We need a desktop soldering robot with two heads and two irons on each, for small electronics shops that still solder connectors and tabs by hand. One operator should keep two stations busy, and each station solders two boards at once. The first customer's boards are 56 x 256 x 2 mm, with joints that face different ways, so the irons can't always come from the same side. Boards may be up to 4 mm out of level. Each tip should still press with 2 to 10 N.

Each station needs 300 x 300 x 100 mm of travel, 500 mm/s level and 250 mm/s vertical. It must carry 8 kg of fixture and boards, and 3 kg of tools on the head. Joints must repeat within 0.05 mm. We stay with our 150 W irons (16 mm handle, 380 °C) and their two-channel heat controllers, 100 x 112 x 244 mm, one per station. Solder is 0.8 mm wire on 500 g spools. The tips have to be cleaned without the operator; shops have air at 5 bar. Power is a normal 220 V socket, 1,300 W at most. Either emergency stop must make both stations and all irons dead, and a hot head must never drop when the power goes.

It has to work within 1,200 mm of bench width and 750 mm of depth, moving parts included, under a shelf at 750 mm. Two people must be able to lift it, so keep it under 80 kg. Expect flux fumes and solder beads everywhere. A technician should reach the electrics without taking the machine apart. We plan about 200 a year. It's a mid-priced machine: cost matters, but not at the expense of joints that repeat. Processes and suppliers are up to you.

## Design

**What loads the machine**

The forces are small. The tips press with a few newtons, so acceleration and weight set the drives. I take 3 m/s², which reaches 500 mm/s in 0.5²/(2 x 3) = 42 mm.

- Table: 8 kg of load and about 0.6 kg of saddle and table need 8.6 x 3 = 26 N.
- Head along the bridge: about 9.6 kg with two spools and 3 kg of tools needs 29 N.
- Vertical slide: 4.1 kg needs 4.1 x (9.8 + 3) = 52 N.

**Two stations on one bridge**

Two separate robots side by side are the obvious alternative. A head with a wire feeder on each side reaches 152 mm from its middle, so each robot sweeps 300 + 304 = 604 mm. Two make 1,208 mm, and the loose wire tubes add to that. That breaks the 1,200 mm limit.

On a shared beam the widths that the heads sweep overlap in the middle. The price is that the heads must stay 320 mm apart. The controllers enforce this, and fenders on the carriages meet at 310 mm, before the feeders' brackets could at 304 mm. With the first fixtures the heads stand about 371 mm apart on the same joint, so neither waits for the other unless their joints differ by more than 50 mm across the board.

A beam that travels in y over fixed fixtures would tie both stations to one y position. Instead each station has its own sliding table. At the front of its stroke the fixture's rear edge is at y = 301.5 mm, clear of the head cover at 320 mm, so most of it lies in the open for loading.

**Belts for three axes**

X, Y and Z share one layout: two 12 mm profile rails 56 mm apart, a 9 mm belt between them, and a 57 mm stepper with a 20-tooth pulley, 60 mm a turn. A ball screw of 10 mm lead would need 3,000 rpm at 500 mm/s, where a stepper has little torque left. The belt needs 500 rpm. The motor's 0.8 N m running torque on a 9.55 mm radius gives 84 N, against 26, 29 and 52 N needed.

A belt can't hold a head up without power, so the Z motors have a power-off brake. It must hold 4.1 x 9.8 x 0.00955 = 0.38 N m.

One full step is 0.3 mm, so the drivers must run at 16 microsteps, 0.019 mm. Each 5 N of friction shifts the position by about 0.3 x (2/π) x 5/125 = 0.008 mm.

**Turning the irons**

Joints face different ways, so the pair hangs on a crossbar that turns 165° each way. Once turned, it can serve only one board at a time, because the boards lie side by side. At the boards' spacing the farther tip is 77 mm from the axis. A planetary gearbox with a quarter degree of play would let it wander 0.34 mm, so I use a 30:1 strain wave gearbox. Even with the whole 3 kg out at that tip, reaching 180°/s in 0.1 s needs 3 x 0.077² x 31 = 0.55 N m. The gearbox is rated at 0.9 N m.

The tips hang about 227 mm below the lower spindle bearing. Two bearings in a plain 30 mm housing would sit 22 mm apart and multiply their play more than ten times. A quill sets them 69 mm apart, which brings that to 3.3, and a spacer faced to length takes out the play.

The heat controllers hang outside the columns. Between them they would block the crossbar beyond 40° from X = 190 mm outward, and cover the side panels with only 5 mm to spare. With 10 mm left for their side vents they take 2 x (425 + 10 + 100) = 1,070 mm over both. Their iron leads pass behind the columns and up into the beam.

**Tips that find the board**

Each iron floats 5 mm on a small preloaded ball guide. The spring (0.45 mm wire, 13 coils, 0.7 N/mm) gives 3.1 N at rest and 6.6 N at full float. The floating parts add about 1.6 N.

The sliders clamp on a 12 mm rod, and a 6 mm rod below keeps them from turning. They set the irons 40 to 128 mm apart; the boards lie at 60 mm. The irons tilt 30° each way.

The fixture's three plates are phenolic laminate. Its lid is only 2 mm thick over the boards, so that tip and needle reach into each window.

**Wire and cleaning**

A 12 mm knurled roller on a 42 mm stepper could push with 0.2/0.006 = 33 N. A sprung bearing presses the wire against it with about 22 N, so the grip limits the push, and that is to be tested. The wire guides end 5 mm from the nip on each side, so that soft wire has little room to buckle.

Because the crossbar turns a quarter, both tips enter one cleaner only 58 mm wide, which fits beside the fixture. Two air jets blow the solder into a loose steel tray.

**Frame and processes at 200 a year**

A casting would need a large pattern and a large milling machine. Extrusions in 6063 need only sawing, drilling and light milling: side members, front, columns, beam and Y channels. Dowels set the columns square to base and beam.

The beam's front web alone, 6 x 87 mm, has I = 329,000 mm⁴. Both heads at mid-span (188 N over 800 mm) bend it 0.09 mm. The rest of the box adds to that and resists the twist from heads that hang in front.

Carriages, slides, housings and iron holders are milled from 6061. Deck panels, tables and spool plates are laser-cut. Head covers, hangers and trays are cut and bent. Shafts and rods come from bar, and the fixture plates are milled from laminate. Motors, rails, belts, bearings, sensors, drivers, supplies and safety parts are bought.

**Stops, power and cables**

A stop sets the Z brakes at once, while the motors still hold. After 0.3 s two contactors cut the drive supplies and the heat controllers. Releasing the stop restarts nothing.

Drivers, supplies and boards lie on the floor of the base. Head cables rise inside the columns, run through the beam and a drag chain, and end in keyed plugs. Iron leads and wire tubes hang in loose loops that allow the turn.

**Assembly and service**

The base is built and wired first, then the tables, the bridge and the heads. Side decks with cleaners, feeders, crossbars and heat controllers follow, and the middle deck closes the base. Each of the three deck panels is held by three screws. The middle one comes off alone; a side panel comes out forward with its cleaner, once the head is moved inward.

**Check against the brief**

- Travel 300 x 300 x 100 mm: met. The outermost part of X passes over the cleaner, where the tips can't go to full depth. Both heads can't be at their inner ends together.
- 500 and 250 mm/s: to be tested; the motor's torque at 500 rpm on 24 V decides.
- 8 kg and 3 kg: by the forces above the drives suffice if, friction aside, the motors still give 29 x 0.00955 = 0.28 N m at 500 rpm and 52 x 0.00955 = 0.50 N m at 250 rpm, which the same test decides; the sag under an off-centre load is to be tested.
- Repeatability 0.05 mm: to be tested. The motors run open loop.
- Tip force 2 to 10 N over 4 mm: 4.7 to 7.5 N by calculation; the pull of the leads is to be tested.
- Irons from different sides: missed for two boards at once. Once the pair is turned, the boards must be soldered one after the other, and an idle tip needs a free place in the fixture. With the pair turned right round, about the front third of a board is out of reach. Beyond X = 190 mm, where much of the right station's work lies, the turn is also held to 40°, with two exceptions, until the turn beside the cleaner and the columns is worked out. For the rest, is a spindle over each tip worth two more gear motors to the buyer? First it must be worked out how the needles, 62 x sin 62° = 55 mm out without their tubes, clear the other iron at 60 mm.
- Tip cleaning: to be tested.
- Width 1,200 mm: met, about 1,050 mm with the tubes at full stroke, and 1,070 mm over the heat controllers. Depth 750 mm: met, about 630 mm before the mains plug. Height 750 mm: met, 654 mm.
- Under 80 kg: estimated at 68 kg, to be weighed.
- 1,300 W: not shown yet. With 250 W drive supplies and an assumed efficiency of 85% it is (2 x 250 + 50)/0.85 + 2 x 300 = 1,247 W, but the supplies must reach at least 550/(1,300 - 600) = 79%. With 350 W ones it would be 750/0.85 + 600 = 1,482 W. The supplier must confirm the efficiency of the smaller ones, and their reserve is to be tested.
- Stops and falling heads: met in the circuit, to be tested on the machine. The parts list doesn't give the brake's torque yet; it must call for more than the 0.38 N m above. The brake holds through the belt, so a broken belt would still let a head drop. The hood asked for below must keep hands from under it, and how often the belt must be changed is to be tested.
- Access to the electrics: met, as each of the three panels comes off by its three screws, with the heat controllers in place. Some units lie partly under the Y channels, but these are 94 mm wide, so a short key reaches every screw from an open edge at most 47 mm away; getting each unit out is to be tested.
- One operator for two stations: open until the time to solder a pair of boards is set against the time to change them.
- Cost: not costed; the price of parts and work at 200 a year has to be worked out before release.

The heads are open to hands. They need a hood with a door for each station, locked until its table stands still and its irons are parked over the cleaner, and no drive of that station may start while it is open. The parked irons are still hot and within reach; how to screen off both them and the other head within the 12 kg left has to be worked out. The changes I ask for here aren't in the model below yet, and each of them holds up its release.

Weak spots that stay open: only covers and wipers keep flux and solder beads out of the guides, so their life in flux must be tested before release, and the hood needs an outlet for the fumes. The gear motor's shelf is drilled for a common 36 mm flange that the strain wave supplier must confirm before shelves are made.

design.py (build123d, millimetres) builds the pieces and their assembly, and ends with product, the parts list, where each made piece names the folder of its shop programs. Part 1 of 5:

FILE: design.py
"""Desktop soldering robot: one bridge, two heads with two irons each, two sliding tables."""

import math
from collections import defaultdict
from contextlib import contextmanager
from functools import cache

from build123d import *


RIGHT, LEFT, REAR, FRONT, UP, DOWN = (1, 0, 0), (-1, 0, 0), (0, 1, 0), (0, -1, 0), (0, 0, 1), (0, 0, -1)
SIDES = {1: -1, 2: 1}  # station 1 is on the left, station 2 on the right
HANDS = {1: "Left", 2: "Right"}
CUT = Mode.SUBTRACT

# Screws: pitch, clearance hole (ISO 273 medium), head across (ISO 4762)
PITCH = {3: 0.5, 4: 0.7, 5: 0.8, 6: 1, 8: 1.25}
CLEARANCE = {3: 3.4, 4: 4.5, 5: 5.5, 6: 6.6, 8: 9}
CAP_HEAD = {3: 5.5, 4: 7, 5: 8.5, 6: 10}
COUNTERBORE = {3: 6, 4: 8, 5: 9.5}
SUNK_HEAD = 2.24  # ISO 10642 head, in diameters

# Base
HALF_WIDTH, BASE_BOTTOM, DECK_TOP = 400, 10, 105
TONGUE_FRONT, SIDE_FRONT, BASE_REAR = 30, 50, 560
SIDE_WALL, LEDGE_X, DECK_HALF = 5, 358, 372
TONGUE_Z = (36, 84)
SIDE_GROOVES_Z = (33, 89)
STRIP_X, STRIP_WIDTH = 387.5, 9
DECK_T, FLOOR_T, CAP_T, PANEL_T = 5, 3, 2, 2
DECK_GAP, DECK_SCREW_IN, PANEL_CORNER = 0.3, 22, 2
FLOOR_TOP = BASE_BOTTOM + SIDE_WALL + FLOOR_T
FLOOR_FRONT, INNER_HALF = 34, 394
CROSS_W, CROSS_H, BULKHEAD_H = 12, 30, 80
CROSS_Y, BULKHEADS_Y = (66, BASE_REAR - CROSS_W / 2), (158, 364)
BULKHEAD_WAYS, BULKHEAD_WAY_Z = ((-383, -305), (-275, -125), (-60, 60), (125, 275), (305, 383)), (44, 74)
CHANNEL_SCREWS_Y = (CROSS_Y[0], *BULKHEADS_Y)
FOOT_X, FEET_Y = 378, (80, 530)
FLOOR_SCREWS = [(s * 365, y) for s in (-1, 1) for y in (110, 310, 500)]
FRONT_SCREWS = [(x, 42) for x in (-260, 0, 260)]
PANEL_SCREWS_X, PANEL_SCREW_Z, PANEL_FOOT_Y, PANEL_FOOT_HALF = (-260, 0, 260), DECK_TOP - DECK_T - CROSS_H / 2, 541, 300
NOSE_Z, NOSE_BOTTOM, PLINTH_Y, SLOPE_RUN, FRONT_WALL = 76, 42, 13, 37, 3
SLOPE = math.degrees(math.atan2(DECK_TOP - NOSE_Z, SLOPE_RUN))
CAP_SCREWS_FRONT = [(40, 99), (5.5, 68.5), (5.5, 48), (18, 18)]
CAP_SCREWS_SIDE = [(39, 77), (39, 44)]
CONTROLS_UP_SLOPE, BUTTON_PITCH, STOP_X = 21, 42, 349
BUTTON_D, STOP_D = 16, 22  # IEC 60947-5-1 panel holes
SWITCHES_Y, SOCKET_Y, SWITCH_Z = (82, 110), 140, 60
DSUB_PITCH = 25  # fixing holes of a D-sub 9
COLUMN_BOLTS = [(y, z) for y in (443, 496) for z in (35, 92)]
COLUMN_DOWELS = [(y, 63.5) for y, _ in COLUMN_BOLTS[::2]]
DOWEL_FIT = 0.02  # a hole is so much under a dowel that is pressed in, and so much over one that slips in
CLINCH_HOLE = {3: 4.2, 4: 5.4, 6: 8.7}
RISER_Y, RISER_Z, RISER_W, RISER_H = 470, 64, 34, 30  # cable way into the column

# Electrics on the floor
BOARD_X, BOARD_Y, BOARD_W, BOARD_D, BOARD_T, STANDOFF_H = 200, 110, 150, 80, 1.6, 10
BOARD_HOLES = [(sx * (BOARD_W / 2 - 5), sy * (BOARD_D / 2 - (5 if sx else 17))) for sx in (-1, 0, 1) for sy in (-1, 1)]
BOARD_PLUGS = {"X": (-55, 32), "Y": (-40, 32), "Z": (-25, 32), "R": (-10, 32), "A": (5, 32), "B": (20, 32), "valve": (34, 32), "supply": (52, 31), "drives": (66, 24), "link": (-66, 0),
               "buttons": (-50, -32), "switches": (-29, -32), "pendant": (-11, -32), "X home": (6, -32), "Y home": (21, -32), "head": (45, -32)}
SWITCH_PLUG_PITCH = 2  # JST PH
DRIVERS_X = (60, 180, 300)
BIG_DRIVER, SMALL_DRIVER = (118, 75, 34), (86, 55, 20)
BIG_DRIVER_Y, DUCT_Y, SMALL_DRIVER_Y = 203, 265, 318
DUCT_W, DUCT_H, DUCT_HALF, DUCT_SCREWS_X = 36, 36, 350, (-330, 0, 330)
SUPPLY, SUPPLY_X, SUPPLY_Y = (215, 115, 30), 245, 429
CONTROL_SUPPLY, RELAY, FUSES, CONTACTOR, TERMINALS = (115, 82, 30), (130, 97, 23), (86, 50, 30), (61, 45, 57), (96, 30, 26)
CONTROL_AT, RELAY_AT, FUSES_AT, CONTACTOR_X, CONTACTORS_Y, TERMINALS_AT = (-45, 415), (-50, 101), (65, 110), 62, (398, 448), (0, 490)
EARTH_AT, FRONT_EARTH, SIDE_EARTH, COLUMN_EARTH_Z, BEAM_EARTH = (-85, 480), (-60, 28), (470, 27), 240, (315, 418)
DECK_EARTH = {-1: (-335, 500), 0: (130, 185), 1: (335, 500)}
VALVE_X, VALVE_Y = 310, 515
PANEL_Z, INLET_X, AIR_X, GLAND_X, FAN_X, FAN_PITCH = 45, -100, 130, 350, 45, 32

# Along the travel is s, across it u, off the mounting face w. The belt axis that X, Y and Z share
RAIL_U, RAIL_W, RAIL_H, RAIL_PITCH = 28, 12, 8, 25  # MGN12 rail
BLOCK_L, BLOCK_W, BLOCK_H, BLOCK_HOLES = 45.4, 27, 13, 20  # MGN12H block
MOUNT_T = 6
MOTOR_SQUARE, MOTOR_HOLES, MOTOR_PILOT, MOTOR_SHAFT = 57, 47.14, 38.1, 8  # NEMA 23
SMALL_SQUARE, SMALL_HOLES, SMALL_PILOT, SMALL_SHAFT = 42, 31, 22, 5  # NEMA 17
PULLEY_TEETH, BELT_PITCH, PULLEY_D, PULLEY_FLANGE = 20, 3, 18.34, 23  # HTD 3M
BELT_W, BELT_BACK, BELT_MID = 9, 1.3, 6
BELT_IN, BELT_OUT = PULLEY_D / 2, PULLEY_D / 2 + BELT_BACK
ECCENTRIC = 1.5
JAW_TEETH, JAW_GROOVE, JAW_BACK, JAW_BITE, JAW_DIMPLE, JAW_SCREWS = 5, 1.7, 5.8, 0.1, 0.7, 9
JAW_L, JAW_W, CLAMP_LEG, CLAMP_THROAT = JAW_TEETH * BELT_PITCH, (1, 10.6), (-4, 4.5), 10.7
CARRIAGE_HALF, OVERTRAVEL = 35, 2
FLAG_S, FLAG_U, SENSOR_S, SENSOR_SCREW_U = 31, 20, 34, 32
END_BUFFER_D, END_BUFFER_L, END_BUFFER_STUD = 10, 10, 5
RAIL_DOWEL_D, RAIL_DOWEL_L, RAIL_DOWEL_PROUD = 3, 8, 2.5
BUFFER_D, BUFFER_H, BUFFER_SCREW = 12, 7, 5  # the Z buffers stand inside the belt's loop, where the steel belt clamp meets them
BLOCK_SCREWS = [(ds * BLOCK_HOLES / 2, du * RAIL_U + dv * BLOCK_HOLES / 2) for du in (-1, 1) for ds in (-1, 1) for dv in (-1, 1)]
AXES = {  # ends of the working travel, idler, motor, rail's length, its holes with a screw, its dowels, belt jaw off the carriage's middle, homing end
    "Y": dict(ends=(137, 437), idler=79, motor=514, rail=355, screws=(0, 3, 5, 8, 10, 13), dowels=(140, 435), jaw=0, home=-1),
    "X": dict(ends=(53, 353), idler=19, motor=370, rail=355, screws=(0, 3, 5, 8, 10, 13), dowels=(55, 335), jaw=-8.5, home=1),
    "Z": dict(ends=(437, 537), idler=420, motor=600, rail=150, screws=(0, 2, 3, 5), dowels=(440, 540), jaw=16, home=1),
}
STOP_REACH = OVERTRAVEL + CARRIAGE_HALF + END_BUFFER_L  # from an end of the working travel to the face that carries its buffers

# Tables and fixtures
TABLE_X, TABLE_Y = {1: -165, 2: 211}, {1: 169, 2: 147}
CHANNEL_HALF, CHANNEL_WALL, CHANNEL_H, CHANNEL_SCREW_U = 47, 3, 18, 16
MODULE_FRONT, MODULE_REAR, END_T, END_H, END_SCREW_X, COVER_SCREW_X, Y_COVER_T = 50, 552, 8, 25, 39, 30, 3
Y_FACE = DECK_TOP + MOUNT_T
Y_SENSOR_WAY, X_SENSOR_WAY, SENSOR_LEAD_U = 88, 447.5, 20
STOP_BLOCK, STOP_BLOCK_SCREWS, STOP_BLOCK_SEAT, Y_BUFFER_U, Y_BUFFER_W = (30, 14, 18), (14, 24), 7, 34, 13.5
SADDLE_T, SADDLE_LUG_W, CHEEK_IN, CHEEK_OUT, CHEEK_LOW, CHEEK_TOP, CHEEK_SCREW_S = 5, RAIL_H + 1, 48, 56, 2, 23, 25
TABLE_W, TABLE_L, TABLE_T, TABLE_GRID, TABLE_SHIFT = 120, 150, 6, 25, 12.5
FIXTURE_SHIFT = {1: 0, 2: -TABLE_GRID}
FIXTURE_W, FIXTURE_L, FIXTURE_BASE_T, POST_H, NEST_T, LID_T = 186, 304, 12, 13, 12, 8
FIXTURE_SCREWS = [(sx * TABLE_GRID, sy * 2 * TABLE_GRID) for sx in (-1, 1) for sy in (-1, 1)]
SIDE_POSTS = [(sx * 85, sy * 120) for sx in (-1, 1) for sy in (-1, 1)]
POSTS = SIDE_POSTS + [(sx * 68, sy * 143) for sx in (-1, 1) for sy in (-1, 1)]
FIXTURE_DOWELS = [(TABLE_GRID / 2, k * 2.5 * TABLE_GRID) for k in (-1, 1)]
LID_PINS, LID_SCREWS = [(85, -95), (-85, 105)], [(sx * 85, y) for sx in (-1, 1) for y in (-40, 25)]
LID_WINDOWS = [((1, -123), (42, 8)), ((-13, -73), (7, 68)), ((22, 58), (19, 48)), ((8, 47), (24, 7)), ((-12, 88), (24, 26))]  # middle and size, over each product
WORK_PITCH, WORK_X, WORK_W, WORK_L, WORK_T = 60, 4, 56, 256, 2
MASK_T, PLATEN_RIM, PLATEN_PLAY, PLATEN_LEAD, FINGER_W, FINGER_UNDER = 2, 2.2, 0.8, 0.6, 20, 10
PLATEN_TOP = NEST_T + LID_T - MASK_T

# Columns and bridge
COLUMN_T, COLUMN_FRONT, COLUMN_REAR, COLUMN_TOP, COLUMN_WALL = 25, 430, 516, 497, 4
CAP_SCREWS_Y, CAP_SCREW_Z = (450, 483, 496, 508), 493
COLUMN_MIDDLE, COLUMN_Y = HALF_WIDTH + COLUMN_T / 2, (COLUMN_FRONT + COLUMN_REAR) / 2
COLUMN_GROOVES_Y, GROOVE_LIP, COLUMN_HOLES = (457, 489), 0.3, [(471, 175), (471, 220)]
BEAM_Z, BEAM_BOTTOM, BEAM_TOP, BEAM_FACE, BEAM_LIP, BEAM_WALL = 453.5, 412, 499, 453, 441, 3
BEAM_PORTS = [(y, z) for y in (466, 506) for z in (418.5, 490)]
COLUMN_FIXINGS, HEAD_PLAY = ((6, COLUMN_BOLTS), (5, BEAM_PORTS)), 0.5
BEAM_DOWELS, BEAM_DOWEL_DEPTH = [(457.5, z) for _, z in BEAM_PORTS[:2]], 6
BEAM_COVER_HALF, BEAM_COVER_H, BEAM_COVER_T, BEAM_COVER_SCREW_X, BEAM_COVER_SCREW_DZ = 424, 67, 3, 417, 17
HATCH_SCREW_X = 334
X_CARRIAGE_T, LUG_U, LUG_W, LUG_H, LUG_SCREW_S = 8, 38, 7, 6, 17.5
X_BUFFER_U, X_BUFFER_W, FENDER_U, FENDER_L = 25, 16.5, 36.5, 110
CHAIN_Y, CHAIN_W, CHAIN_H, CHAIN_R, CHAIN_FIXED_X, CHAIN_STRAIGHT = 486, 32, 14, 46, 290, 283
CHAIN_LOW = BEAM_TOP + CHAIN_H / 2
CHAIN_HIGH = CHAIN_LOW + 2 * CHAIN_R
LEAD_X = 326  # where the heater leads rise into the beam
STATION_X, STATION_W, STATION_FRONT, STATION_REAR, STATION_Z = 485, 100, 418, 530, (110, 354)  # 10 off the column, for the side vents
HANGER_Z, HANGER_H, HANGER_FRONT, HANGER_OUTER, HANGER_T = 340, 98, 427, 535, 2
HANGER_SCREWS = [(y, dz) for y in (444, 506) for dz in (-40, 40)]
HANGER_EARTH_X, EARTH_WAY = 434, (375, 27)
STATION_SCREWS = [(STATION_X + dx, dz) for dx in (-35, 35) for dz in (-40, 0)]
CLEANER_X, CLEANER_Y, CLEANER_W, CLEANER_L, CLEANER_H = 320, 323, 58, 140, 81
HOSES_DY, HOSE_Z, HOSE_R = (-25, 25), 29, 32
CLEANER_SCREWS_DY, AIR_WAY_DX = (-55, 55), 12
WELL_X, WELL_W, WELL_L, WELL_DEPTH = 1, 46, 120, 42
TRAY_W, TRAY_L, TRAY_H, TRAY_T, TRAY_TAB = 44, 112, 40, 1, 12
PENDANTS = {1: ((-290, 50), 8), 2: ((340, 48), 6)}  # where each lies, and its turn

# Heads
HEAD_X, HEAD_Z = {1: 225, 2: 260}, 503
HEAD_HALF, HEAD_FRONT, HEAD_BOTTOM, HEAD_TOP, SKIN_T, HEAD_CORNER = 44, 320, 405, 645, 1.5, 12
HEAD_IN = HEAD_HALF - SKIN_T
PLATE_FACE, PLATE_T, LID_PLATE_T = 418, 8, 6
PLATE_REAR, PLATE_TOP, PLATE_BOTTOM = PLATE_FACE + PLATE_T, HEAD_TOP - LID_PLATE_T, HEAD_BOTTOM + PANEL_T
HOOD_REAR, HOOD_BOTTOM = 510, 545
SKIN_SCREW_Z, HOOD_SCREWS_Y, LID_SCREW_X = 440, (440, 495), 30
PLATE_WAY = (34.5, 612)  # cable way through the back plate
JUNCTION, JUNCTION_Z, SOCKET_BOX, SOCKET_BOX_Z = (38, 16, 20), 556, (84, 28, 14), 526
HEAD_SOCKETS = {name: ((k - 2.5) * 11, 7 if k % 2 else -7) for k, name in enumerate(("R", "A", "B", "Z", "iron A", "iron B"))}
ROUND_SOCKET_D, ROUND_SOCKET_L, ROUND_PLUG_L = 12, 6, 26  # keyed M12 x 1 connectors
STATION_SOCKETS = [(0, CHAIN_Y - STATION_FRONT + k * 9) for k in (-1, 1)]
CHAIN_SCREW_DZ = 13
SLIDE_T, SLIDE_HALF, SLIDE_LOW, SLIDE_HIGH = 8, 41.5, -28, 39
SHAFT_X, SHAFT_Y, SHAFT_D, SHAFT_SEAT, SHAFT_STUB = 14, 355, 12, 10, 8
SLIDE_FRONT = PLATE_FACE - BLOCK_H - SLIDE_T
HOUSING_W, HOUSING_H, HOUSING_SCREWS_Z, QUILL_D, QUILL_L = 40, 30, (7, 19), 31, 50
R_BEARING_D, R_BEARING_W, R_BEARINGS_Z = 26, 8, (-QUILL_L, 19)  # 6000
SPACER_Z, SPINDLE_NUT_Z = (z + R_BEARING_W for z in R_BEARINGS_Z)
SPACER_D, SPACER_BORE, SPACER_L = 14, 10.2, R_BEARINGS_Z[1] - SPACER_Z
HOUSING_Z = HEAD_Z + SLIDE_LOW
SHELF_Z, SHELF_T, GEARBOX_PCD = HEAD_Z + SLIDE_HIGH, 6, 28  # the flange of a 36 mm gearbox
COUPLING_Z, COUPLING_D, COUPLING_L, COUPLING_SCREWS_Z = HOUSING_H + 12, 20, 24, (3.5, 20.5)
COUPLING_HUB = 7  # the tool shaft ends with the lower hub, clear of the gear motor's shaft
VANE_Z, VANE_H, VANE_T, VANE_HUB_D, VANE_R, VANE_LUG = HOUSING_H + 4, 7, 2, 16, 18.5, 4
R_SENSOR_Y, R_STOP_AT, R_STOP_D, R_STOP_DEPTH = 15, (-VANE_LUG / 2, 22.5), 5, 9

# Crossbar and irons; heights are from the upper rod
BAR_Z, BAR_Y, BAR_L, BAR_D, GUIDE_D, GUIDE_DROP = 354, -14, 180, 12, 6, 24
ROD_PLAY = 0.04
BAR_END_T, HUB_W, SLIDER_W, SLIDER_FRONT, BUSH_FLANGE = 8, 16, 24, 15, 6
HOLDER_TOP, HOLDER_BOTTOM, SLIT, PINCH_SCREW, PINCH_LIP = 14, -31, 1.5, 9.5, 14.7
SLIDERS_X, IRON_TILT, TILT_RANGE = (-26, 34), 10, 30  # inner and outer iron
DISC_R, DISC_T, DISC_SEAT, SLOT_R = 15, 8, 7, 8.5
TONGUE_W, TONGUE_T, CLAMP_W, CLAMP_Z, CLAMP_TOP, WEB_FRONT = 20, 5, 30, (-59, -35), -18.5, -18.5
FLOAT, FLOAT_BLOCK_Z, FLOAT_RAIL_Z, FLOAT_RAIL_SCREWS_Z, FLOAT_STOP = 5, -47, (-62, -27), (-54.5, -34.5), (-7, -23)
MINI_RAIL_W, MINI_RAIL_H, MINI_RAIL_SEAT = 9, 6.5, 3  # MGN9 rail
MINI_BLOCK_L, MINI_BLOCK_W, MINI_BLOCK_H = 28.9, 20, 10  # MGN9C block
MINI_BLOCK_HOLES = [(s, u) for s in (-5, 5) for u in (-7.5, 7.5)]
FLOAT_SPRING_Y, FLOAT_SPRING_Z, FLOAT_SPRING_HOLE = -15.25, -30, 4.4
IRON_Y, HANDLE_D, BARREL_D, COLLAR_Z, TIP_Z = -27, 16, 13, -75, -154
FLOAT_SPRING = dict(wire=0.45, outer=4, active_coils=13, free_length=19.5, fitted_length=15)  # 3 N at rest, 7 N at the top
NEEDLE_ANGLE, NEEDLE_SWING, NEEDLE_REACH, NEEDLE_ROD_D, NEEDLE_ROD_L = 62, 20, 28, 4, 70
SWIVEL_W, SWIVEL_L, SWIVEL_PITCH, SWIVEL_APART = 8, 20, 7, 9
SWIVEL_PIN_L = SWIVEL_APART + SWIVEL_W + 1
COLLAR_ARM, COLLAR_T = math.hypot(NEEDLE_REACH, SWIVEL_APART), 6

# Wire feeders; x is outward from the wire, heights are from the rollers
FEEDER_X, FEEDER_Z, FEEDER_HALF, FEEDER_LOW, FEEDER_HIGH, FEEDER_T, FEEDER_COVER_T = 100, 513, 28.5, -23, 46, 24, 3
SPOOL_PLATE_Y, SPOOL_PLATE_T, SPINDLE_Z, SPINDLE_D, SPINDLE_L, SPOOL_L = 389, 4, 112, 10, 78, 55
WIRE_Y = SPOOL_PLATE_Y - FEEDER_T / 2
FEEDER_SCREW_X, FEEDER_SCREW_Z = 24.5, 42
FEEDER_FLOOR, FEEDER_ROOF, FEEDER_RECESS, KEEPER_T = -19, 21, 4, 1.5
BODY_SCREWS, KEEPER_SCREWS = [(25, -9.5), (25, 9.5)], [(15, -11), (15, 11)]
WIRE_GUIDE_D, WIRE_GUIDE_GAP, FUNNEL_D, SENSOR_THREAD = 4, 5, 3.2, 8  # both guides end so near the nip
ROLLER_D, PINCH_D, FORK_X, FORK_H, FORK_TAIL, FORK_LIFT = 12, 13, (2.5, 19), 14, 3, 1.5
PINCH_W, PINCH_SHIM_T, FORK_PLAY = 5, 0.5, 0.1  # a 624 bearing between two DIN 988 shims
PINCH_SPRING = dict(wire=0.8, outer=6, active_coils=3, free_length=8.5, fitted_length=7)
BRACKET_Z, BRACKET_H, BRACKET_REACH, BRACKET_T, BRACKET_ROWS = 568.5, 57, 152, 3, 20.5
BRACKET_SCREW_DZ, ARCH_SCREW_X = 16.5, 21


# ---------------------------------------------------------------- features

def block(x0, x1, y0, y1, z0, z1, mode=Mode.ADD):
    """A box between these faces."""
    with Locations(((x0 + x1) / 2, (y0 + y1) / 2, (z0 + z1) / 2)):
        Box(abs(x1 - x0), abs(y1 - y0), abs(z1 - z0), mode=mode)


def boss(at, along, d, length, mode=Mode.ADD):
    """A cylinder that starts at a point."""
    with Locations(Plane(origin=at, z_dir=along)):
        Cylinder(d / 2, length, align=(Align.CENTER, Align.CENTER, Align.MIN), mode=mode)


def outline(points, plane=Plane.XY, radius=0):
    """A face with these corners, rounded if a radius is given."""
    face = Face(Wire.make_polygon([plane.from_local_coords(p) for p in points]))
    return face.fillet_2d(radius, face.vertices()) if radius else face


def window(x0, x1, y0, y1, radius=0, plane=Plane.XY):
    return outline([(x0, y0), (x1, y0), (x1, y1), (x0, y1)], plane, radius)


def turned(profile, mode=Mode.ADD):
    """A body of revolution about z from its (radius, z) corners."""
    revolve(outline(profile, Plane.XZ), Axis.Z, mode=mode)


def mirrored(half):
    """The whole of an outline that is symmetric about its second axis."""
    return half + [(-x, y) for x, y in reversed(half)]


def note_holes(piece, kind, size, points, along, depth, **more):
    """Keeps the piece as it was before its first hole, and the list of its holes, for the drilling programs."""
    if not hasattr(piece, "holes"):
        piece.holes, piece.blank = [], piece.part
    piece.holes += [dict(kind=kind, size=size, at=tuple(p), along=tuple(along), depth=depth, **more) for p in points]


def sink(points, along, profile):
    """Takes a body of revolution out at each point; its profile is (radius, depth) corners."""
    tool = Solid.revolve(outline([(0, 0), *profile, (0, profile[-1][1])], Plane.XZ), 360, Axis.Z)
    add([Plane(origin=p, z_dir=along).location * tool for p in points], mode=CUT)


def drilled(piece, d, points, along, depth, through=True):
    note_holes(piece, "drill", d, points, along, depth, through=through)
    sink(points, along, [(d / 2, 0), (d / 2, depth)])


def reamed(piece, d, points, along, depth, through=True):
    note_holes(piece, "ream", round(d, 2), points, along, depth, through=through)
    sink(points, along, [(d / 2, 0), (d / 2, depth)])


def tapped(piece, m, points, along, depth, through=True):
    """A thread at its major diameter; a blind one is drilled three pitches deeper."""
    note_holes(piece, "tap", m, points, along, depth, through=through)
    core = (m - PITCH[m]) / 2
    sink(points, along, [(m / 2, 0), (m / 2, depth)] + ([] if through else [(core, depth), (core, depth + 3 * PITCH[m])]))


def countersunk(piece, m, points, along, depth):
    note_holes(piece, "countersink", m, points, along, depth, through=True)
    head, hole = SUNK_HEAD * m / 2 + 0.02, CLEARANCE[m] / 2
    sink(points, along, [(head, 0), (hole, head - hole), (hole, depth)])


def counterbored(piece, m, points, along, depth, seat):
    note_holes(piece, "counterbore", m, points, along, depth, through=True, seat=seat)
    head, hole = COUNTERBORE[m] / 2, CLEARANCE[m] / 2
    sink(points, along, [(head, 0), (head, seat), (hole, seat), (hole, depth)])


HOLES, BLANKS = {}, {}


def finished(piece):
    """The solid of a builder; its holes and its shape before drilling are kept under its id."""
    part = piece.part
    HOLES[id(part)], BLANKS[id(part)] = getattr(piece, "holes", []), getattr(piece, "blank", part)
    return part


def on(plane, points):
    return [tuple(plane.from_local_coords(p)) for p in points]


def at_z(z, points):
    return [(x, y, z) for x, y in points]


def square(pitch, x=0, y=0):
    return [(x + sx * pitch / 2, y + sy * pitch / 2) for sx in (-1, 1) for sy in (-1, 1)]


def folded(corners, thickness, radius, plane):
    """The section of a bent sheet: corners are those of its outside, which turns left at each bend."""
    points = [Vector(p) for p in corners]
    normals = [Vector(0, 0, 1).cross(b - a).normalized() for a, b in zip(points, points[1:])]
    shifts = [normals[0], *(a + b for a, b in zip(normals, normals[1:])), normals[-1]]
    inside = [p + s * thickness for p, s in zip(points, shifts)]
    face = Face(Wire.make_polygon(points + inside[::-1]))
    for bends, r in ((points[1:-1], radius + thickness), (inside[1:-1], radius)):
        face = face.fillet_2d(r, [v for v in face.vertices() if any((Vector(v) - p).length < 1e-4 for p in bends)])
    return plane.location * face


# ---------------------------------------------------------------- the belt axis

def rail_holes(axis):
    """Where the rail's holes lie along the travel."""
    first, last = AXES[axis]["ends"]
    return [first - RAIL_PITCH / 2 + k * RAIL_PITCH for k in range((last - first) // RAIL_PITCH + 2)]


def axis_layout(axis):
    """The screws and dowels of one axis on its mounting face, as (s, u)."""
    a = AXES[axis]
    first, last = a["ends"]
    early = OVERTRAVEL * (axis == "Z")  # Z has no overtravel: its sensor stands nearer, and switches before the buffer is met
    home = (last if a["home"] > 0 else first) + a["home"] * (SENSOR_S - early)
    reach = (JAW_L + BUFFER_D) / 2
    return dict(rails=[(rail_holes(axis)[k], side * RAIL_U) for side in (-1, 1) for k in a["screws"]],
                motor=square(MOTOR_HOLES, a["motor"]), idler=[(a["idler"], ECCENTRIC)], sensor=[(home, SENSOR_SCREW_U)],
                dowels=[(s, side * (RAIL_U - (RAIL_W + RAIL_DOWEL_D) / 2)) for side in (-1, 1) for s in a["dowels"]],
                buffers=[(first + a["jaw"] - reach, 0), (last + a["jaw"] + reach, 0)] if axis == "Z" else [])


def pilot_bore(axis, face):
    """Takes the pilot of the NEMA 23 motor."""
    return Face(Wire.make_circle(MOTOR_PILOT / 2 + 0.05, Plane(origin=face.from_local_coords((AXES[axis]["motor"], 0)), z_dir=face.z_dir)))


def axis_holes(piece, axis, face, depth):
    layout, inward = axis_layout(axis), tuple(-face.z_dir)
    tapped(piece, 3, on(face, layout["rails"]), inward, depth)
    tapped(piece, 3, on(face, layout["sensor"]), inward, depth, through=axis != "X")  # on the beam it lies in a thick corner
    if layout["buffers"]:
        tapped(piece, BUFFER_SCREW, on(face, layout["buffers"]), inward, depth)
    tapped(piece, 4, on(face, layout["idler"]), inward, depth)
    tapped(piece, 4, on(face, layout["motor"]), inward, MOUNT_T)
    reamed(piece, RAIL_DOWEL_D - DOWEL_FIT, on(face, layout["dowels"]), inward, depth)


def clamp_screws(s=0):
    return [(s + k * JAW_SCREWS / 2, 0) for k in (-1, 1)]


def carriage_holes(piece, axis, thickness):
    a = AXES[axis]
    countersunk(piece, 3, at_z(BLOCK_H + thickness, clamp_screws(a["jaw"])), DOWN, thickness)
    tapped(piece, 4, [(a["home"] * FLAG_S, FLAG_U, BLOCK_H)], UP, thickness)


@cache
def make_belt_clamp():
    """Straddles one run of the endless belt; its set screw squeezes jaw and belt against the outer leg."""
    with BuildPart() as p:
        block(-JAW_L / 2, JAW_L / 2, CLAMP_LEG[0], RAIL_U - BLOCK_W / 2 - 0.5, JAW_W[0], BLOCK_H)
        block(-JAW_L, JAW_L, CLAMP_LEG[1], BELT_OUT, 0, CLAMP_THROAT, CUT)
        tapped(p, 3, at_z(BLOCK_H, clamp_screws()), DOWN, 8, through=False)
        tapped(p, 3, [(0, CLAMP_LEG[0], BELT_MID)], REAR, CLAMP_LEG[1] - CLAMP_LEG[0])
    return finished(p)


@cache
def make_belt_jaw():
    """Its grooves are narrower than the HTD 3M teeth that they take, so that these have no play."""
    with BuildPart() as p:
        block(-JAW_L / 2, JAW_L / 2, JAW_BACK, BELT_IN + JAW_BITE, *JAW_W)
        drilled(p, JAW_GROOVE, [((k + 0.5) * BELT_PITCH - JAW_L / 2, BELT_IN - 0.2, JAW_W[0]) for k in range(JAW_TEETH)], UP, JAW_W[1] - JAW_W[0])
        drilled(p, 3.1, [(0, JAW_BACK, BELT_MID)], REAR, JAW_DIMPLE, through=False)
    return finished(p)


# ---------------------------------------------------------------- base

def side_section():
    """The right side member seen from the front, from its outer face."""
    grooves = [p for z in SIDE_GROOVES_Z for p in ((0, z - 1), (-1, z - 1), (-1, z + 1), (0, z + 1))]
    a, b = STRIP_X - HALF_WIDTH + STRIP_WIDTH / 2 + 0.2, STRIP_X - HALF_WIDTH - STRIP_WIDTH / 2 - 0.2
    ledge, flange = LEDGE_X - HALF_WIDTH, DECK_HALF - HALF_WIDTH
    return [(ledge, BASE_BOTTOM), (0, BASE_BOTTOM), *grooves, (0, DECK_TOP - 3), (-3, DECK_TOP), (a, DECK_TOP), (a, DECK_TOP - 1), (b, DECK_TOP - 1), (b, DECK_TOP),
            (flange, DECK_TOP), (flange, DECK_TOP - DECK_T), (-SIDE_WALL, DECK_TOP - DECK_T), (-SIDE_WALL, BASE_BOTTOM + SIDE_WALL), (ledge, BASE_BOTTOM + SIDE_WALL)]


def riser_window():
    return window(RISER_Y - RISER_W / 2, RISER_Y + RISER_W / 2, RISER_Z - RISER_H / 2, RISER_Z + RISER_H / 2, 7, Plane.YZ)


def tongue_notches():
    """They leave a tongue, to which the corner cap is screwed."""
    return [window(TONGUE_FRONT - 10, SIDE_FRONT, z0, z1, 7, Plane.YZ) for z0, z1 in ((BASE_BOTTOM - 10, TONGUE_Z[0]), (TONGUE_Z[1], DECK_TOP + 10))]


def switch_windows():
    """For the two rocker switches and the pendant's D-sub 9 socket."""
    rockers = [window(y - 5.5, y + 5.5, SWITCH_Z - 14, SWITCH_Z + 14, 2, Plane.YZ) for y in SWITCHES_Y]
    return rockers + [window(SOCKET_Y - 10, SOCKET_Y + 10, SWITCH_Z - 5.5, SWITCH_Z + 5.5, 2, Plane.YZ)]


def side_member(s):
    outer, inward = Plane.YZ, (-s, 0, 0)
    across = lambda x: s * (x - HALF_WIDTH)
    with BuildPart() as p:
        extrude(outline([(s * x, z) for x, z in side_section()], Plane.XZ.offset(-TONGUE_FRONT)), BASE_REAR - TONGUE_FRONT, dir=REAR)
        extrude(tongue_notches(), HALF_WIDTH - LEDGE_X, dir=inward, mode=CUT)
        extrude(switch_windows() + [riser_window()], SIDE_WALL, dir=inward, mode=CUT)
        reamed(p, CLINCH_HOLE[6], on(outer, COLUMN_BOLTS), inward, SIDE_WALL)
        reamed(p, 4 - DOWEL_FIT, on(outer, COLUMN_DOWELS), inward, SIDE_WALL)
        tapped(p, 4, on(outer, CAP_SCREWS_SIDE + [SIDE_EARTH]), inward, SIDE_WALL)
        tapped(p, 3, on(outer, [(SOCKET_Y + k * DSUB_PITCH / 2, SWITCH_Z) for k in (-1, 1)]), inward, SIDE_WALL)
        countersunk(p, 4, [(across(STRIP_X), y, DECK_TOP - 1) for y in CROSS_Y + BULKHEADS_Y], DOWN, DECK_T - 1)
        drilled(p, CLEARANCE[8], [(across(FOOT_X), y, BASE_BOTTOM) for y in FEET_Y], UP, SIDE_WALL)
        tapped(p, 4, [(across(x), y, BASE_BOTTOM) for x, y in FLOOR_SCREWS if x > 0], UP, SIDE_WALL)
    return finished(p)


@cache
def make_left_side():
    return side_member(-1)


@cache
def make_right_side():
    return side_member(1)


@cache
def make_slot_strip():
    with BuildPart() as p:
        block(-STRIP_WIDTH / 2, STRIP_WIDTH / 2, 0, BASE_REAR - SIDE_FRONT, 0, 1.5)
    return finished(p)


def panel_plane(x=0):
    """The sloped face at the height of the controls, z outward."""
    return Plane(Pos(x, 0, NOSE_Z) * Rot(SLOPE, 0, 0) * Pos(0, CONTROLS_UP_SLOPE, 0))


FRONT_OUTSIDE = [(SIDE_FRONT, DECK_TOP), (SLOPE_RUN, DECK_TOP), (0, NOSE_Z), (0, NOSE_BOTTOM), (PLINTH_Y, NOSE_BOTTOM), (PLINTH_Y, BASE_BOTTOM), (SIDE_FRONT, BASE_BOTTOM)]
BUTTONS_X = [s * k * BUTTON_PITCH for s in (-1, 1) for k in range(1, 6)]


def front_section():
    """Open to the rear, with a boss for each screw of the corner caps."""
    under = lambda y: (y, NOSE_Z + y * math.tan(math.radians(SLOPE)) - FRONT_WALL / math.cos(math.radians(SLOPE)))
    ledge = BASE_BOTTOM + SIDE_WALL
    return FRONT_OUTSIDE + [(SIDE_FRONT, ledge), (22.5, ledge), (22.5, 22.5), (17, 22.5), (17, 46), (10, 46), (10, 52.5), (4, 52.5), (4, 64), (10, 64), (10, 72.5),
                            (5, 72.5), under(5), under(35.5), (35.5, 94.5), (44.5, 94.5), (44.5, 101), (SIDE_FRONT, 101)]


@cache
def make_front_member():
    inward = tuple(-panel_plane().z_dir)
    with BuildPart() as p:
        extrude(outline(front_section(), Plane.YZ), HALF_WIDTH, both=True)
        drilled(p, BUTTON_D + 0.2, [tuple(panel_plane(x).origin) for x in BUTTONS_X], inward, FRONT_WALL)
        drilled(p, STOP_D + 0.3, [tuple(panel_plane(s * STOP_X).origin) for s in (-1, 1)], inward, FRONT_WALL)
        drilled(p, CLEARANCE[4], at_z(BASE_BOTTOM, FRONT_SCREWS), UP, SIDE_WALL)
        reamed(p, 4, [(*FRONT_EARTH, BASE_BOTTOM)], UP, SIDE_WALL)
        for s in (-1, 1):
            tapped(p, 4, on(Plane.YZ.offset(s * HALF_WIDTH), CAP_SCREWS_FRONT), (-s, 0, 0), 10, through=False)
    return finished(p)


@cache
def make_corner_cap():
    with BuildPart() as p:
        extrude(outline(FRONT_OUTSIDE, radius=1), CAP_T, dir=UP)
        drilled(p, CLEARANCE[4], at_z(CAP_T, CAP_SCREWS_FRONT + CAP_SCREWS_SIDE), DOWN, CAP_T)
    return finished(p)


CHANNEL_SCREWS_X = [x + k * CHANNEL_SCREW_U for x in TABLE_X.values() for k in (-1, 1)]
DECK_EDGES = {-1: (-DECK_HALF, TABLE_X[1] - CHANNEL_HALF), 0: (TABLE_X[1] + CHANNEL_HALF, TABLE_X[2] - CHANNEL_HALF), 1: (TABLE_X[2] + CHANNEL_HALF, DECK_HALF)}
DECK_SCREWS_X = {s: (x0 + DECK_SCREW_IN, x1 - DECK_SCREW_IN) for s, (x0, x1) in DECK_EDGES.items()}
DECK_SCREWS = {s: [(x, CROSS_Y[1]) for x in xs] + [(xs[s < 1], BULKHEADS_Y[0])] for s, xs in DECK_SCREWS_X.items()}
CROSS_SCREWS = [(x, 0, 0) for x in (-STRIP_X, STRIP_X, *CHANNEL_SCREWS_X, *sum(DECK_SCREWS_X.values(), ()))]


@cache
def make_cross_member():
    """Carries the front or the rear edge of the deck."""
    with BuildPart() as p:
        block(-INNER_HALF, INNER_HALF, -CROSS_W / 2, CROSS_W / 2, -CROSS_H, 0)
        tapped(p, 4, CROSS_SCREWS, DOWN, 11, through=False)
        tapped(p, 4, [(x, CROSS_W / 2, -CROSS_H / 2) for x in PANEL_SCREWS_X], FRONT, CROSS_W)
    return finished(p)


def bulkhead_windows():
    return [window(*xs, *(z - DECK_TOP + DECK_T for z in BULKHEAD_WAY_Z), 6, Plane.XZ) for xs in BULKHEAD_WAYS]


@cache
def make_bulkhead():
    """A deep girder under both Y channels, with windows for cables and cooling air; the mains stay behind the rear one."""
    with BuildPart() as p:
        block(-INNER_HALF, INNER_HALF, -CROSS_W / 2, CROSS_W / 2, -BULKHEAD_H, 0)
        extrude(bulkhead_windows(), CROSS_W, both=True, mode=CUT)
        tapped(p, 4, CROSS_SCREWS, DOWN, 11, through=False)
    return finished(p)


def deck_panel(s):
    """One of three panels beside the Y channels; each comes off by three screws and opens the electrics below."""
    x0, x1 = DECK_EDGES[s]
    with BuildPart() as p:
        extrude(window(x0 + DECK_GAP, x1 - DECK_GAP, SIDE_FRONT + DECK_GAP, BASE_REAR, 1), DECK_T, dir=DOWN)
        if s:
            drilled(p, 16, [(s * (CLEANER_X + AIR_WAY_DX), CLEANER_Y + dy, 0) for dy in HOSES_DY], DOWN, DECK_T)
            drilled(p, CLEARANCE[5], [(s * CLEANER_X, CLEANER_Y + dy, 0) for dy in CLEANER_SCREWS_DY], DOWN, DECK_T)
        countersunk(p, 4, at_z(0, DECK_SCREWS[s]), DOWN, DECK_T)
        reamed(p, 4, [(*DECK_EARTH[s], 0)], DOWN, DECK_T)
    return finished(p)


@cache
def make_left_deck():
    return deck_panel(-1)


@cache
def make_middle_deck():
    return deck_panel(0)


@cache
def make_right_deck():
    return deck_panel(1)


@cache
def make_deck_strip():
    """Stays under a Y channel when the panels are off."""
    half, motor_y = MOTOR_SQUARE / 2 + 1.5, AXES["Y"]["motor"]
    with BuildPart() as p:
        extrude(window(-CHANNEL_HALF, CHANNEL_HALF, SIDE_FRONT + DECK_GAP, BASE_REAR, 1), DECK_T, dir=DOWN)
        extrude(window(-half, half, motor_y - half, motor_y + half, 3), DECK_T, dir=DOWN, mode=CUT)
        drilled(p, 8, [(-SENSOR_LEAD_U, Y_SENSOR_WAY, 0)], DOWN, DECK_T)
        drilled(p, 5, [(k * CHANNEL_SCREW_U, y, 0) for k in (-1, 1) for y in CHANNEL_SCREWS_Y], DOWN, DECK_T)
    return finished(p)


def lugs(x, y, length):
    """The two screws of a unit that is fixed by a lug at each end."""
    return [(x + k * (length / 2 - 4), y) for k in (-1, 1)]


FLOOR_UNITS = [  # piece, place, length over its lugs
    *(("Axis driver", (s * x, BIG_DRIVER_Y), BIG_DRIVER[0]) for s in (-1, 1) for x in DRIVERS_X),
    *(("Small driver", (s * x, SMALL_DRIVER_Y), SMALL_DRIVER[0]) for s in (-1, 1) for x in DRIVERS_X),
    *(("Power supply", (s * SUPPLY_X, SUPPLY_Y), SUPPLY[0] + 16) for s in (-1, 1)),
    *(("Air valve", (s * VALVE_X, VALVE_Y), 60) for s in (-1, 1)),
    *(("Contactor", (CONTACTOR_X, y), CONTACTOR[0]) for y in CONTACTORS_Y),
    ("Control supply", CONTROL_AT, CONTROL_SUPPLY[0]), ("Fuse block", FUSES_AT, FUSES[0]), ("Stop relay", RELAY_AT, RELAY[0]), ("Terminal block", TERMINALS_AT, TERMINALS[0]),
]


@cache
def make_floor():
    """The mounting plate of the electrics, with air inlets at the front."""
    with BuildPart() as p:
        extrude(window(-INNER_HALF, INNER_HALF, FLOOR_FRONT, BASE_REAR, 2), FLOOR_T, dir=DOWN)
        with BuildSketch():
            with Locations((-316, BOARD_Y), (316, BOARD_Y)), GridLocations(12, 0, 6, 1):
                SlotOverall(70, 5, rotation=90)
        extrude(amount=-FLOOR_T, mode=CUT)
        drilled(p, CLEARANCE[4], at_z(0, FLOOR_SCREWS + [(x, PANEL_FOOT_Y) for x in PANEL_SCREWS_X]), DOWN, FLOOR_T)
        drilled(p, 10, [(s * FOOT_X, y, 0) for s in (-1, 1) for y in FEET_Y], DOWN, FLOOR_T)
        reamed(p, CLINCH_HOLE[3], [(s * BOARD_X + x, BOARD_Y + y, 0) for s in (-1, 1) for x, y in BOARD_HOLES], DOWN, FLOOR_T)
        units = [hole for _, at, length in FLOOR_UNITS for hole in lugs(*at, length)]
        tapped(p, 3, at_z(0, units + [(x, DUCT_Y) for x in DUCT_SCREWS_X]), DOWN, FLOOR_T)
        reamed(p, CLINCH_HOLE[4], at_z(0, FRONT_SCREWS), DOWN, FLOOR_T)
        reamed(p, 4, [(*EARTH_AT, 0)], DOWN, FLOOR_T)
    return finished(p)


@cache
def make_rear_panel():
    """With the mains inlet, the air inlet, two fans and the glands of the heat controllers' cords."""
    outside = Plane.XZ.offset(-PANEL_T)
    with BuildPart() as p:
        section = folded([(PANEL_FOOT_Y - 8 - BASE_REAR, FLOOR_TOP), (PANEL_T, FLOOR_TOP), (PANEL_T, DECK_TOP)], PANEL_T, PANEL_T, Plane.YZ)
        extrude(section, PANEL_FOOT_HALF, both=True)
        block(-PANEL_FOOT_HALF - 3, PANEL_FOOT_HALF + 3, 0, PANEL_T, FLOOR_TOP + 8, DECK_TOP)
        for s in (-1, 1):
            block(s * (PANEL_FOOT_HALF + 3), s * HALF_WIDTH, 0, PANEL_T, BASE_BOTTOM, DECK_TOP)
        fillet([edge for edge in p.edges().filter_by(Axis.Y) if abs(edge.center().X) > HALF_WIDTH - 1], PANEL_CORNER)
        with BuildSketch(outside):
            with Locations((INLET_X, PANEL_Z + 3)):
                RectangleRounded(47.5, 28, 1)
            with Locations(*[(s * FAN_X, PANEL_Z + 3) for s in (-1, 1)]):
                for k, length in enumerate((22, 34, 36, 34, 22)):
                    with Locations((0, (k - 2) * 6)):
                        SlotOverall(length, 3.5)
        extrude(amount=PANEL_T, mode=CUT)
        drilled(p, CLEARANCE[3], on(outside, [h for s in (-1, 1) for h in square(FAN_PITCH, s * FAN_X, PANEL_Z + 3)]), FRONT, PANEL_T)
        drilled(p, 8, on(outside, [(s * EARTH_WAY[0], EARTH_WAY[1]) for s in (-1, 1)]), FRONT, PANEL_T)
        drilled(p, 12.3, on(outside, [(x, PANEL_Z) for x in (-GLAND_X, GLAND_X, AIR_X)]), FRONT, PANEL_T)
        drilled(p, CLEARANCE[4], on(outside, [(x, PANEL_SCREW_Z) for x in PANEL_SCREWS_X]), FRONT, PANEL_T)
        reamed(p, CLINCH_HOLE[4], [(x, PANEL_FOOT_Y - BASE_REAR, FLOOR_TOP + PANEL_T) for x in PANEL_SCREWS_X], DOWN, PANEL_T)
    return finished(p)


@cache
def make_station_board():
    """The motion controller of one station."""
    with BuildPart() as p:
        block(-BOARD_W / 2, BOARD_W / 2, -BOARD_D / 2, BOARD_D / 2, 0, BOARD_T)
        drilled(p, 3.2, at_z(BOARD_T, BOARD_HOLES), DOWN, BOARD_T)
    return finished(p)


# ---------------------------------------------------------------- tables

CHANNEL_SECTION = mirrored([(CHANNEL_HALF - CHANNEL_WALL, 0), (CHANNEL_HALF - CHANNEL_WALL, CHANNEL_H - MOUNT_T), (CHANNEL_HALF, CHANNEL_H - MOUNT_T), (CHANNEL_HALF, -MOUNT_T)])
CHANNEL_ENDS = (MODULE_FRONT + END_T, MODULE_REAR - END_T)
STOP_BLOCKS = [(end + k * STOP_REACH, side * Y_BUFFER_U, k) for end, k in zip(AXES["Y"]["ends"], (-1, 1)) for side in (-1, 1)]  # s and u of its face, and the way to its back


@cache
def make_y_channel():
    with BuildPart() as p:
        extrude(outline(CHANNEL_SECTION, Plane.YZ.offset(CHANNEL_ENDS[0])), CHANNEL_ENDS[1] - CHANNEL_ENDS[0], dir=RIGHT)
        extrude(pilot_bore("Y", Plane.XY), MOUNT_T, dir=DOWN, mode=CUT)
        axis_holes(p, "Y", Plane.XY, MOUNT_T)
        tapped(p, 4, [(s + k * ds, u, 0) for s, u, k in STOP_BLOCKS for ds in STOP_BLOCK_SCREWS], DOWN, MOUNT_T)
        drilled(p, 8, [(Y_SENSOR_WAY, SENSOR_LEAD_U, 0)], DOWN, MOUNT_T)
        countersunk(p, 4, [(y, k * CHANNEL_SCREW_U, 0) for y in CHANNEL_SCREWS_Y for k in (-1, 1)], DOWN, MOUNT_T)
        for end, way in zip(CHANNEL_ENDS, (RIGHT, LEFT)):
            tapped(p, 3, [(end, k * END_SCREW_X, -MOUNT_T / 2) for k in (-1, 1)], way, 9, through=False)
    return finished(p)


@cache
def make_stop_block():
    """Carries an end buffer; two of them stop a loaded table from full speed within 2 mm."""
    length, width, height = STOP_BLOCK
    with BuildPart() as p:
        block(0, length, -width / 2, width / 2, 0, height)
        counterbored(p, 4, [(s, 0, height) for s in STOP_BLOCK_SCREWS], DOWN, height, STOP_BLOCK_SEAT)
        tapped(p, 4, [(0, 0, Y_BUFFER_W)], RIGHT, END_BUFFER_STUD + 1.2, through=False)
    return finished(p)


@cache
def make_y_end():
    with BuildPart() as p:
        block(-CHANNEL_HALF, CHANNEL_HALF, 0, END_T, 0, END_H)
        drilled(p, CLEARANCE[3], [(k * END_SCREW_X, 0, MOUNT_T / 2) for k in (-1, 1)], REAR, END_T)
        tapped(p, 3, [(k * COVER_SCREW_X, END_T / 2, END_H) for k in (-1, 1)], DOWN, 8, through=False)
    return finished(p)


Y_COVER_SCREWS = [(k * COVER_SCREW_X, y) for k in (-1, 1) for y in (MODULE_FRONT + END_T / 2, MODULE_REAR - END_T / 2)]


@cache
def make_y_cover():
    with BuildPart() as p:
        extrude(window(-CHANNEL_HALF, CHANNEL_HALF, MODULE_FRONT - 2.5, MODULE_REAR + 2.5, 1), Y_COVER_T, dir=UP)
        countersunk(p, 3, at_z(Y_COVER_T, Y_COVER_SCREWS), DOWN, Y_COVER_T)
    return finished(p)


CHEEK_SCREWS = [(ks * CHEEK_SCREW_S, ku * (CHEEK_IN + CHEEK_OUT) / 2) for ks in (-1, 1) for ku in (-1, 1)]

@cache
def make_saddle():
    """Runs under the cover strip; its cheeks reach round the strip's edges up to the table, and four lugs meet the buffers."""
    with BuildPart() as p:
        block(-CARRIAGE_HALF, CARRIAGE_HALF, -CHEEK_OUT, CHEEK_OUT, BLOCK_H, BLOCK_H + SADDLE_T)
        for k in (-1, 1):
            block(-CARRIAGE_HALF, CARRIAGE_HALF, k * CHEEK_IN, k * CHEEK_OUT, CHEEK_LOW, CHEEK_TOP)
            for end in (-1, 1):
                block(end * (CARRIAGE_HALF - 10), end * CARRIAGE_HALF, k * Y_BUFFER_U - 7, k * Y_BUFFER_U + 7, SADDLE_LUG_W, BLOCK_H)
        carriage_holes(p, "Y", SADDLE_T)
        countersunk(p, 3, at_z(BLOCK_H + SADDLE_T, BLOCK_SCREWS), DOWN, SADDLE_T)
        tapped(p, 4, at_z(CHEEK_TOP, CHEEK_SCREWS), DOWN, 10, through=False)
    return finished(p)


@cache
def make_table():
    """With an M5 grid for fixtures, and holes for their dowels."""
    with BuildPart() as p:
        extrude(window(-TABLE_W / 2, TABLE_W / 2, -TABLE_L / 2, TABLE_L / 2, 3), TABLE_T, dir=UP)
        tapped(p, 5, [(i * TABLE_GRID, j * TABLE_GRID, TABLE_T) for i in range(-2, 3) for j in range(-2, 3)], DOWN, TABLE_T)
        countersunk(p, 4, [(u, s - TABLE_SHIFT, TABLE_T) for s, u in CHEEK_SCREWS], DOWN, TABLE_T)
        reamed(p, 6 + 2 * DOWEL_FIT, [(k * x, y, TABLE_T) for k in (-1, 1) for x, y in FIXTURE_DOWELS], DOWN, TABLE_T)
    return finished(p)


def notched(width, length, end_notch, side_notches):
    """A fixture plate with a finger notch (half width, depth) in each end and notches (from, to, depth) in its sides."""
    x, y = width / 2, length / 2
    side = [p for a, b, deep in side_notches for p in ((x, a), (x - deep, a), (x - deep, b), (x, b))]
    half, deep = end_notch
    return outline(mirrored([(half, deep - y), (half, -y), (x, -y), *side, (x, y), (half, y), (half, y - deep)]), radius=4)


@cache
def make_fixture_base():
    with BuildPart() as p:
        extrude(notched(FIXTURE_W, FIXTURE_L, (30, 18), [(-55, 55, 16)]), FIXTURE_BASE_T, dir=UP)
        tapped(p, 5, at_z(FIXTURE_BASE_T, POSTS), DOWN, FIXTURE_BASE_T)
        counterbored(p, 5, at_z(FIXTURE_BASE_T, FIXTURE_SCREWS), DOWN, FIXTURE_BASE_T, 5.5)
        reamed(p, 5.95, at_z(FIXTURE_BASE_T, FIXTURE_DOWELS), DOWN, FIXTURE_BASE_T)
    return finished(p)


@cache
def make_fixture_post():
    with BuildPart() as p:
        turned([(CLEARANCE[5] / 2, 0), (4.7, 0), (5, 0.3), (5, POST_H - 0.3), (4.7, POST_H), (CLEARANCE[5] / 2, POST_H)])
    return finished(p)


WORKS_X = [WORK_X + k * WORK_PITCH / 2 for k in (-1, 1)]


def platen_plan(play=0):
    edge, half = WORK_W / 2 + PLATEN_RIM + play, WORK_L / 2 + PLATEN_RIM + play
    return window(WORKS_X[0] - edge, WORKS_X[1] + edge, -half, half, 4 + PLATEN_RIM + play)


@cache
def make_fixture_nest():
    """Two products lie side by side on its platen, at the pitch of the irons and close under the top of the lid."""
    seat, top = PLATEN_TOP - WORK_T, Plane.XY.offset(PLATEN_TOP)
    with BuildPart() as p:
        extrude(notched(FIXTURE_W, FIXTURE_L, (56, 10), [(-84, -47, 14), (-15, 15, 14), (47, 84, 14)]), NEST_T, dir=UP)
        extrude(platen_plan(), PLATEN_TOP, dir=UP)
        pockets = [window(x - WORK_W / 2 - 0.2, x + WORK_W / 2 + 0.2, -WORK_L / 2 - 0.2, WORK_L / 2 + 0.2, 4, top) for x in WORKS_X]
        extrude(pockets, WORK_T, dir=DOWN, mode=CUT)
        fingers = [window(x - FINGER_W / 2, x + FINGER_W / 2, -FIXTURE_L, FINGER_UNDER - WORK_L / 2, 7) for x in WORKS_X]
        extrude(fingers, PLATEN_TOP, dir=UP, mode=CUT)  # from the operator's side a finger gets under each product
        counterbored(p, 5, at_z(NEST_T, POSTS), DOWN, NEST_T, 5.2)
        drilled(p, 10, at_z(seat, FIXTURE_SCREWS), DOWN, seat)  # the screws into the table pass here, so that the fixture comes off whole
        reamed(p, 5.95, at_z(seat, FIXTURE_DOWELS), DOWN, seat)
        reamed(p, 3.95, at_z(NEST_T, LID_PINS), DOWN, NEST_T)
        chamfer(p.edges().group_by(Axis.Z)[-1], PLATEN_LEAD)
    return finished(p)


@cache
def make_fixture_lid():
    """Masks the products but for the joints, with a skin so thin that tip and needle reach into every window.

    The platen leads it onto two tapered pins, which fit one way round only; four magnets draw it down, and four set screws level it.
    """
    x, y = FIXTURE_W / 2, FIXTURE_L / 2
    with BuildPart() as p:
        extrude(outline(mirrored([(56, 10 - y), (56, 19 - y), (x, 19 - y), (x, y - 19), (56, y - 19), (56, y - 10)]), radius=4), LID_T, dir=UP)
        extrude(platen_plan(PLATEN_PLAY), LID_T - MASK_T, dir=UP, mode=CUT)
        with BuildSketch():
            with Locations(*[(k * WORK_PITCH / 2, 0) for k in (-1, 1)]):
                for at, size in LID_WINDOWS:
                    with Locations(at):
                        RectangleRounded(*size, 3)
        extrude(amount=LID_T, mode=CUT)
        drilled(p, 4.2, at_z(LID_T, LID_PINS), DOWN, LID_T)
        drilled(p, 6.1, at_z(LID_T, SIDE_POSTS), DOWN, LID_T)
        tapped(p, 4, at_z(LID_T, LID_SCREWS), DOWN, LID_T)
    return finished(p)


@cache
def make_cleaner():
    """Carries the two air jets that blow the solder off the tips, into the tray in its well."""
    x, y = CLEANER_W / 2, CLEANER_L / 2
    with BuildPart() as p:
        extrude(window(-x, x, 0, CLEANER_H, 2, Plane.XZ), y, both=True)
        extrude(window(WELL_X - WELL_W / 2, WELL_X + WELL_W / 2, -WELL_L / 2, WELL_L / 2, 6.5, Plane.XY.offset(CLEANER_H)), WELL_DEPTH, dir=DOWN, mode=CUT)
        tapped(p, 5, [(0, dy, 0) for dy in CLEANER_SCREWS_DY], UP, 12, through=False)
        tapped(p, 8, [(AIR_WAY_DX, dy, 0) for dy in HOSES_DY], UP, 8, through=False)
        tapped(p, 8, [(x, dy, HOSE_Z) for dy in HOSES_DY], LEFT, 8, through=False)
        drilled(p, 5, [(AIR_WAY_DX, dy, 0) for dy in HOSES_DY], UP, HOSE_Z + 3, through=False)  # the air's way
        drilled(p, 5, [(x, dy, HOSE_Z) for dy in HOSES_DY], LEFT, x - AIR_WAY_DX, through=False)
        for k in (-1, 1):
            tapped(p, 4, [(0, k * y, HOSE_Z)], (0, -k, 0), 8, through=False)
    return finished(p)


@cache
def make_dross_tray():
    """Stands loose in the cleaner's well, and is lifted out by its tab."""
    x, y, bend = TRAY_W / 2, TRAY_L / 2, 2 * TRAY_T
    with BuildPart() as p:
        for half, along, plane in ((x, y, Plane.XZ), (y, x, Plane.YZ)):
            extrude(folded([(-half, TRAY_H), (-half, 0), (half, 0), (half, TRAY_H)], TRAY_T, TRAY_T, plane), along - bend, both=True)
        extrude(window(-10, 10, TRAY_H - 5, TRAY_H + TRAY_TAB, 4, Plane.XZ.offset(-y)), TRAY_T, dir=FRONT)
    return finished(p)


# ---------------------------------------------------------------- columns and bridge

COLUMN_GROOVES = [(COLUMN_T - deep, y + dy) for y in COLUMN_GROOVES_Y for dy, deep in mirrored([(-1 - GROOVE_LIP, 0), (-1, GROOVE_LIP), (-1, 1)])]
COLUMN_SECTION = [(0, COLUMN_FRONT), (COLUMN_T - 1, COLUMN_FRONT), (COLUMN_T, COLUMN_FRONT + 1), *COLUMN_GROOVES, (COLUMN_T, COLUMN_REAR - 1), (COLUMN_T - 1, COLUMN_REAR), (0, COLUMN_REAR)]
COLUMN_VOID = [(COLUMN_WALL, COLUMN_FRONT + COLUMN_WALL), (COLUMN_T - COLUMN_WALL, COLUMN_FRONT + COLUMN_WALL),
               (COLUMN_T - COLUMN_WALL, COLUMN_REAR - COLUMN_WALL), (COLUMN_WALL, COLUMN_REAR - COLUMN_WALL)]
TOP_WAY_Z = (474, 494)  # cable way from the column into the beam


def column_windows():
    return [riser_window(), window(CHAIN_Y - 14.5, CHAIN_Y + 14.5, *TOP_WAY_Z, 3.5, Plane.YZ)]
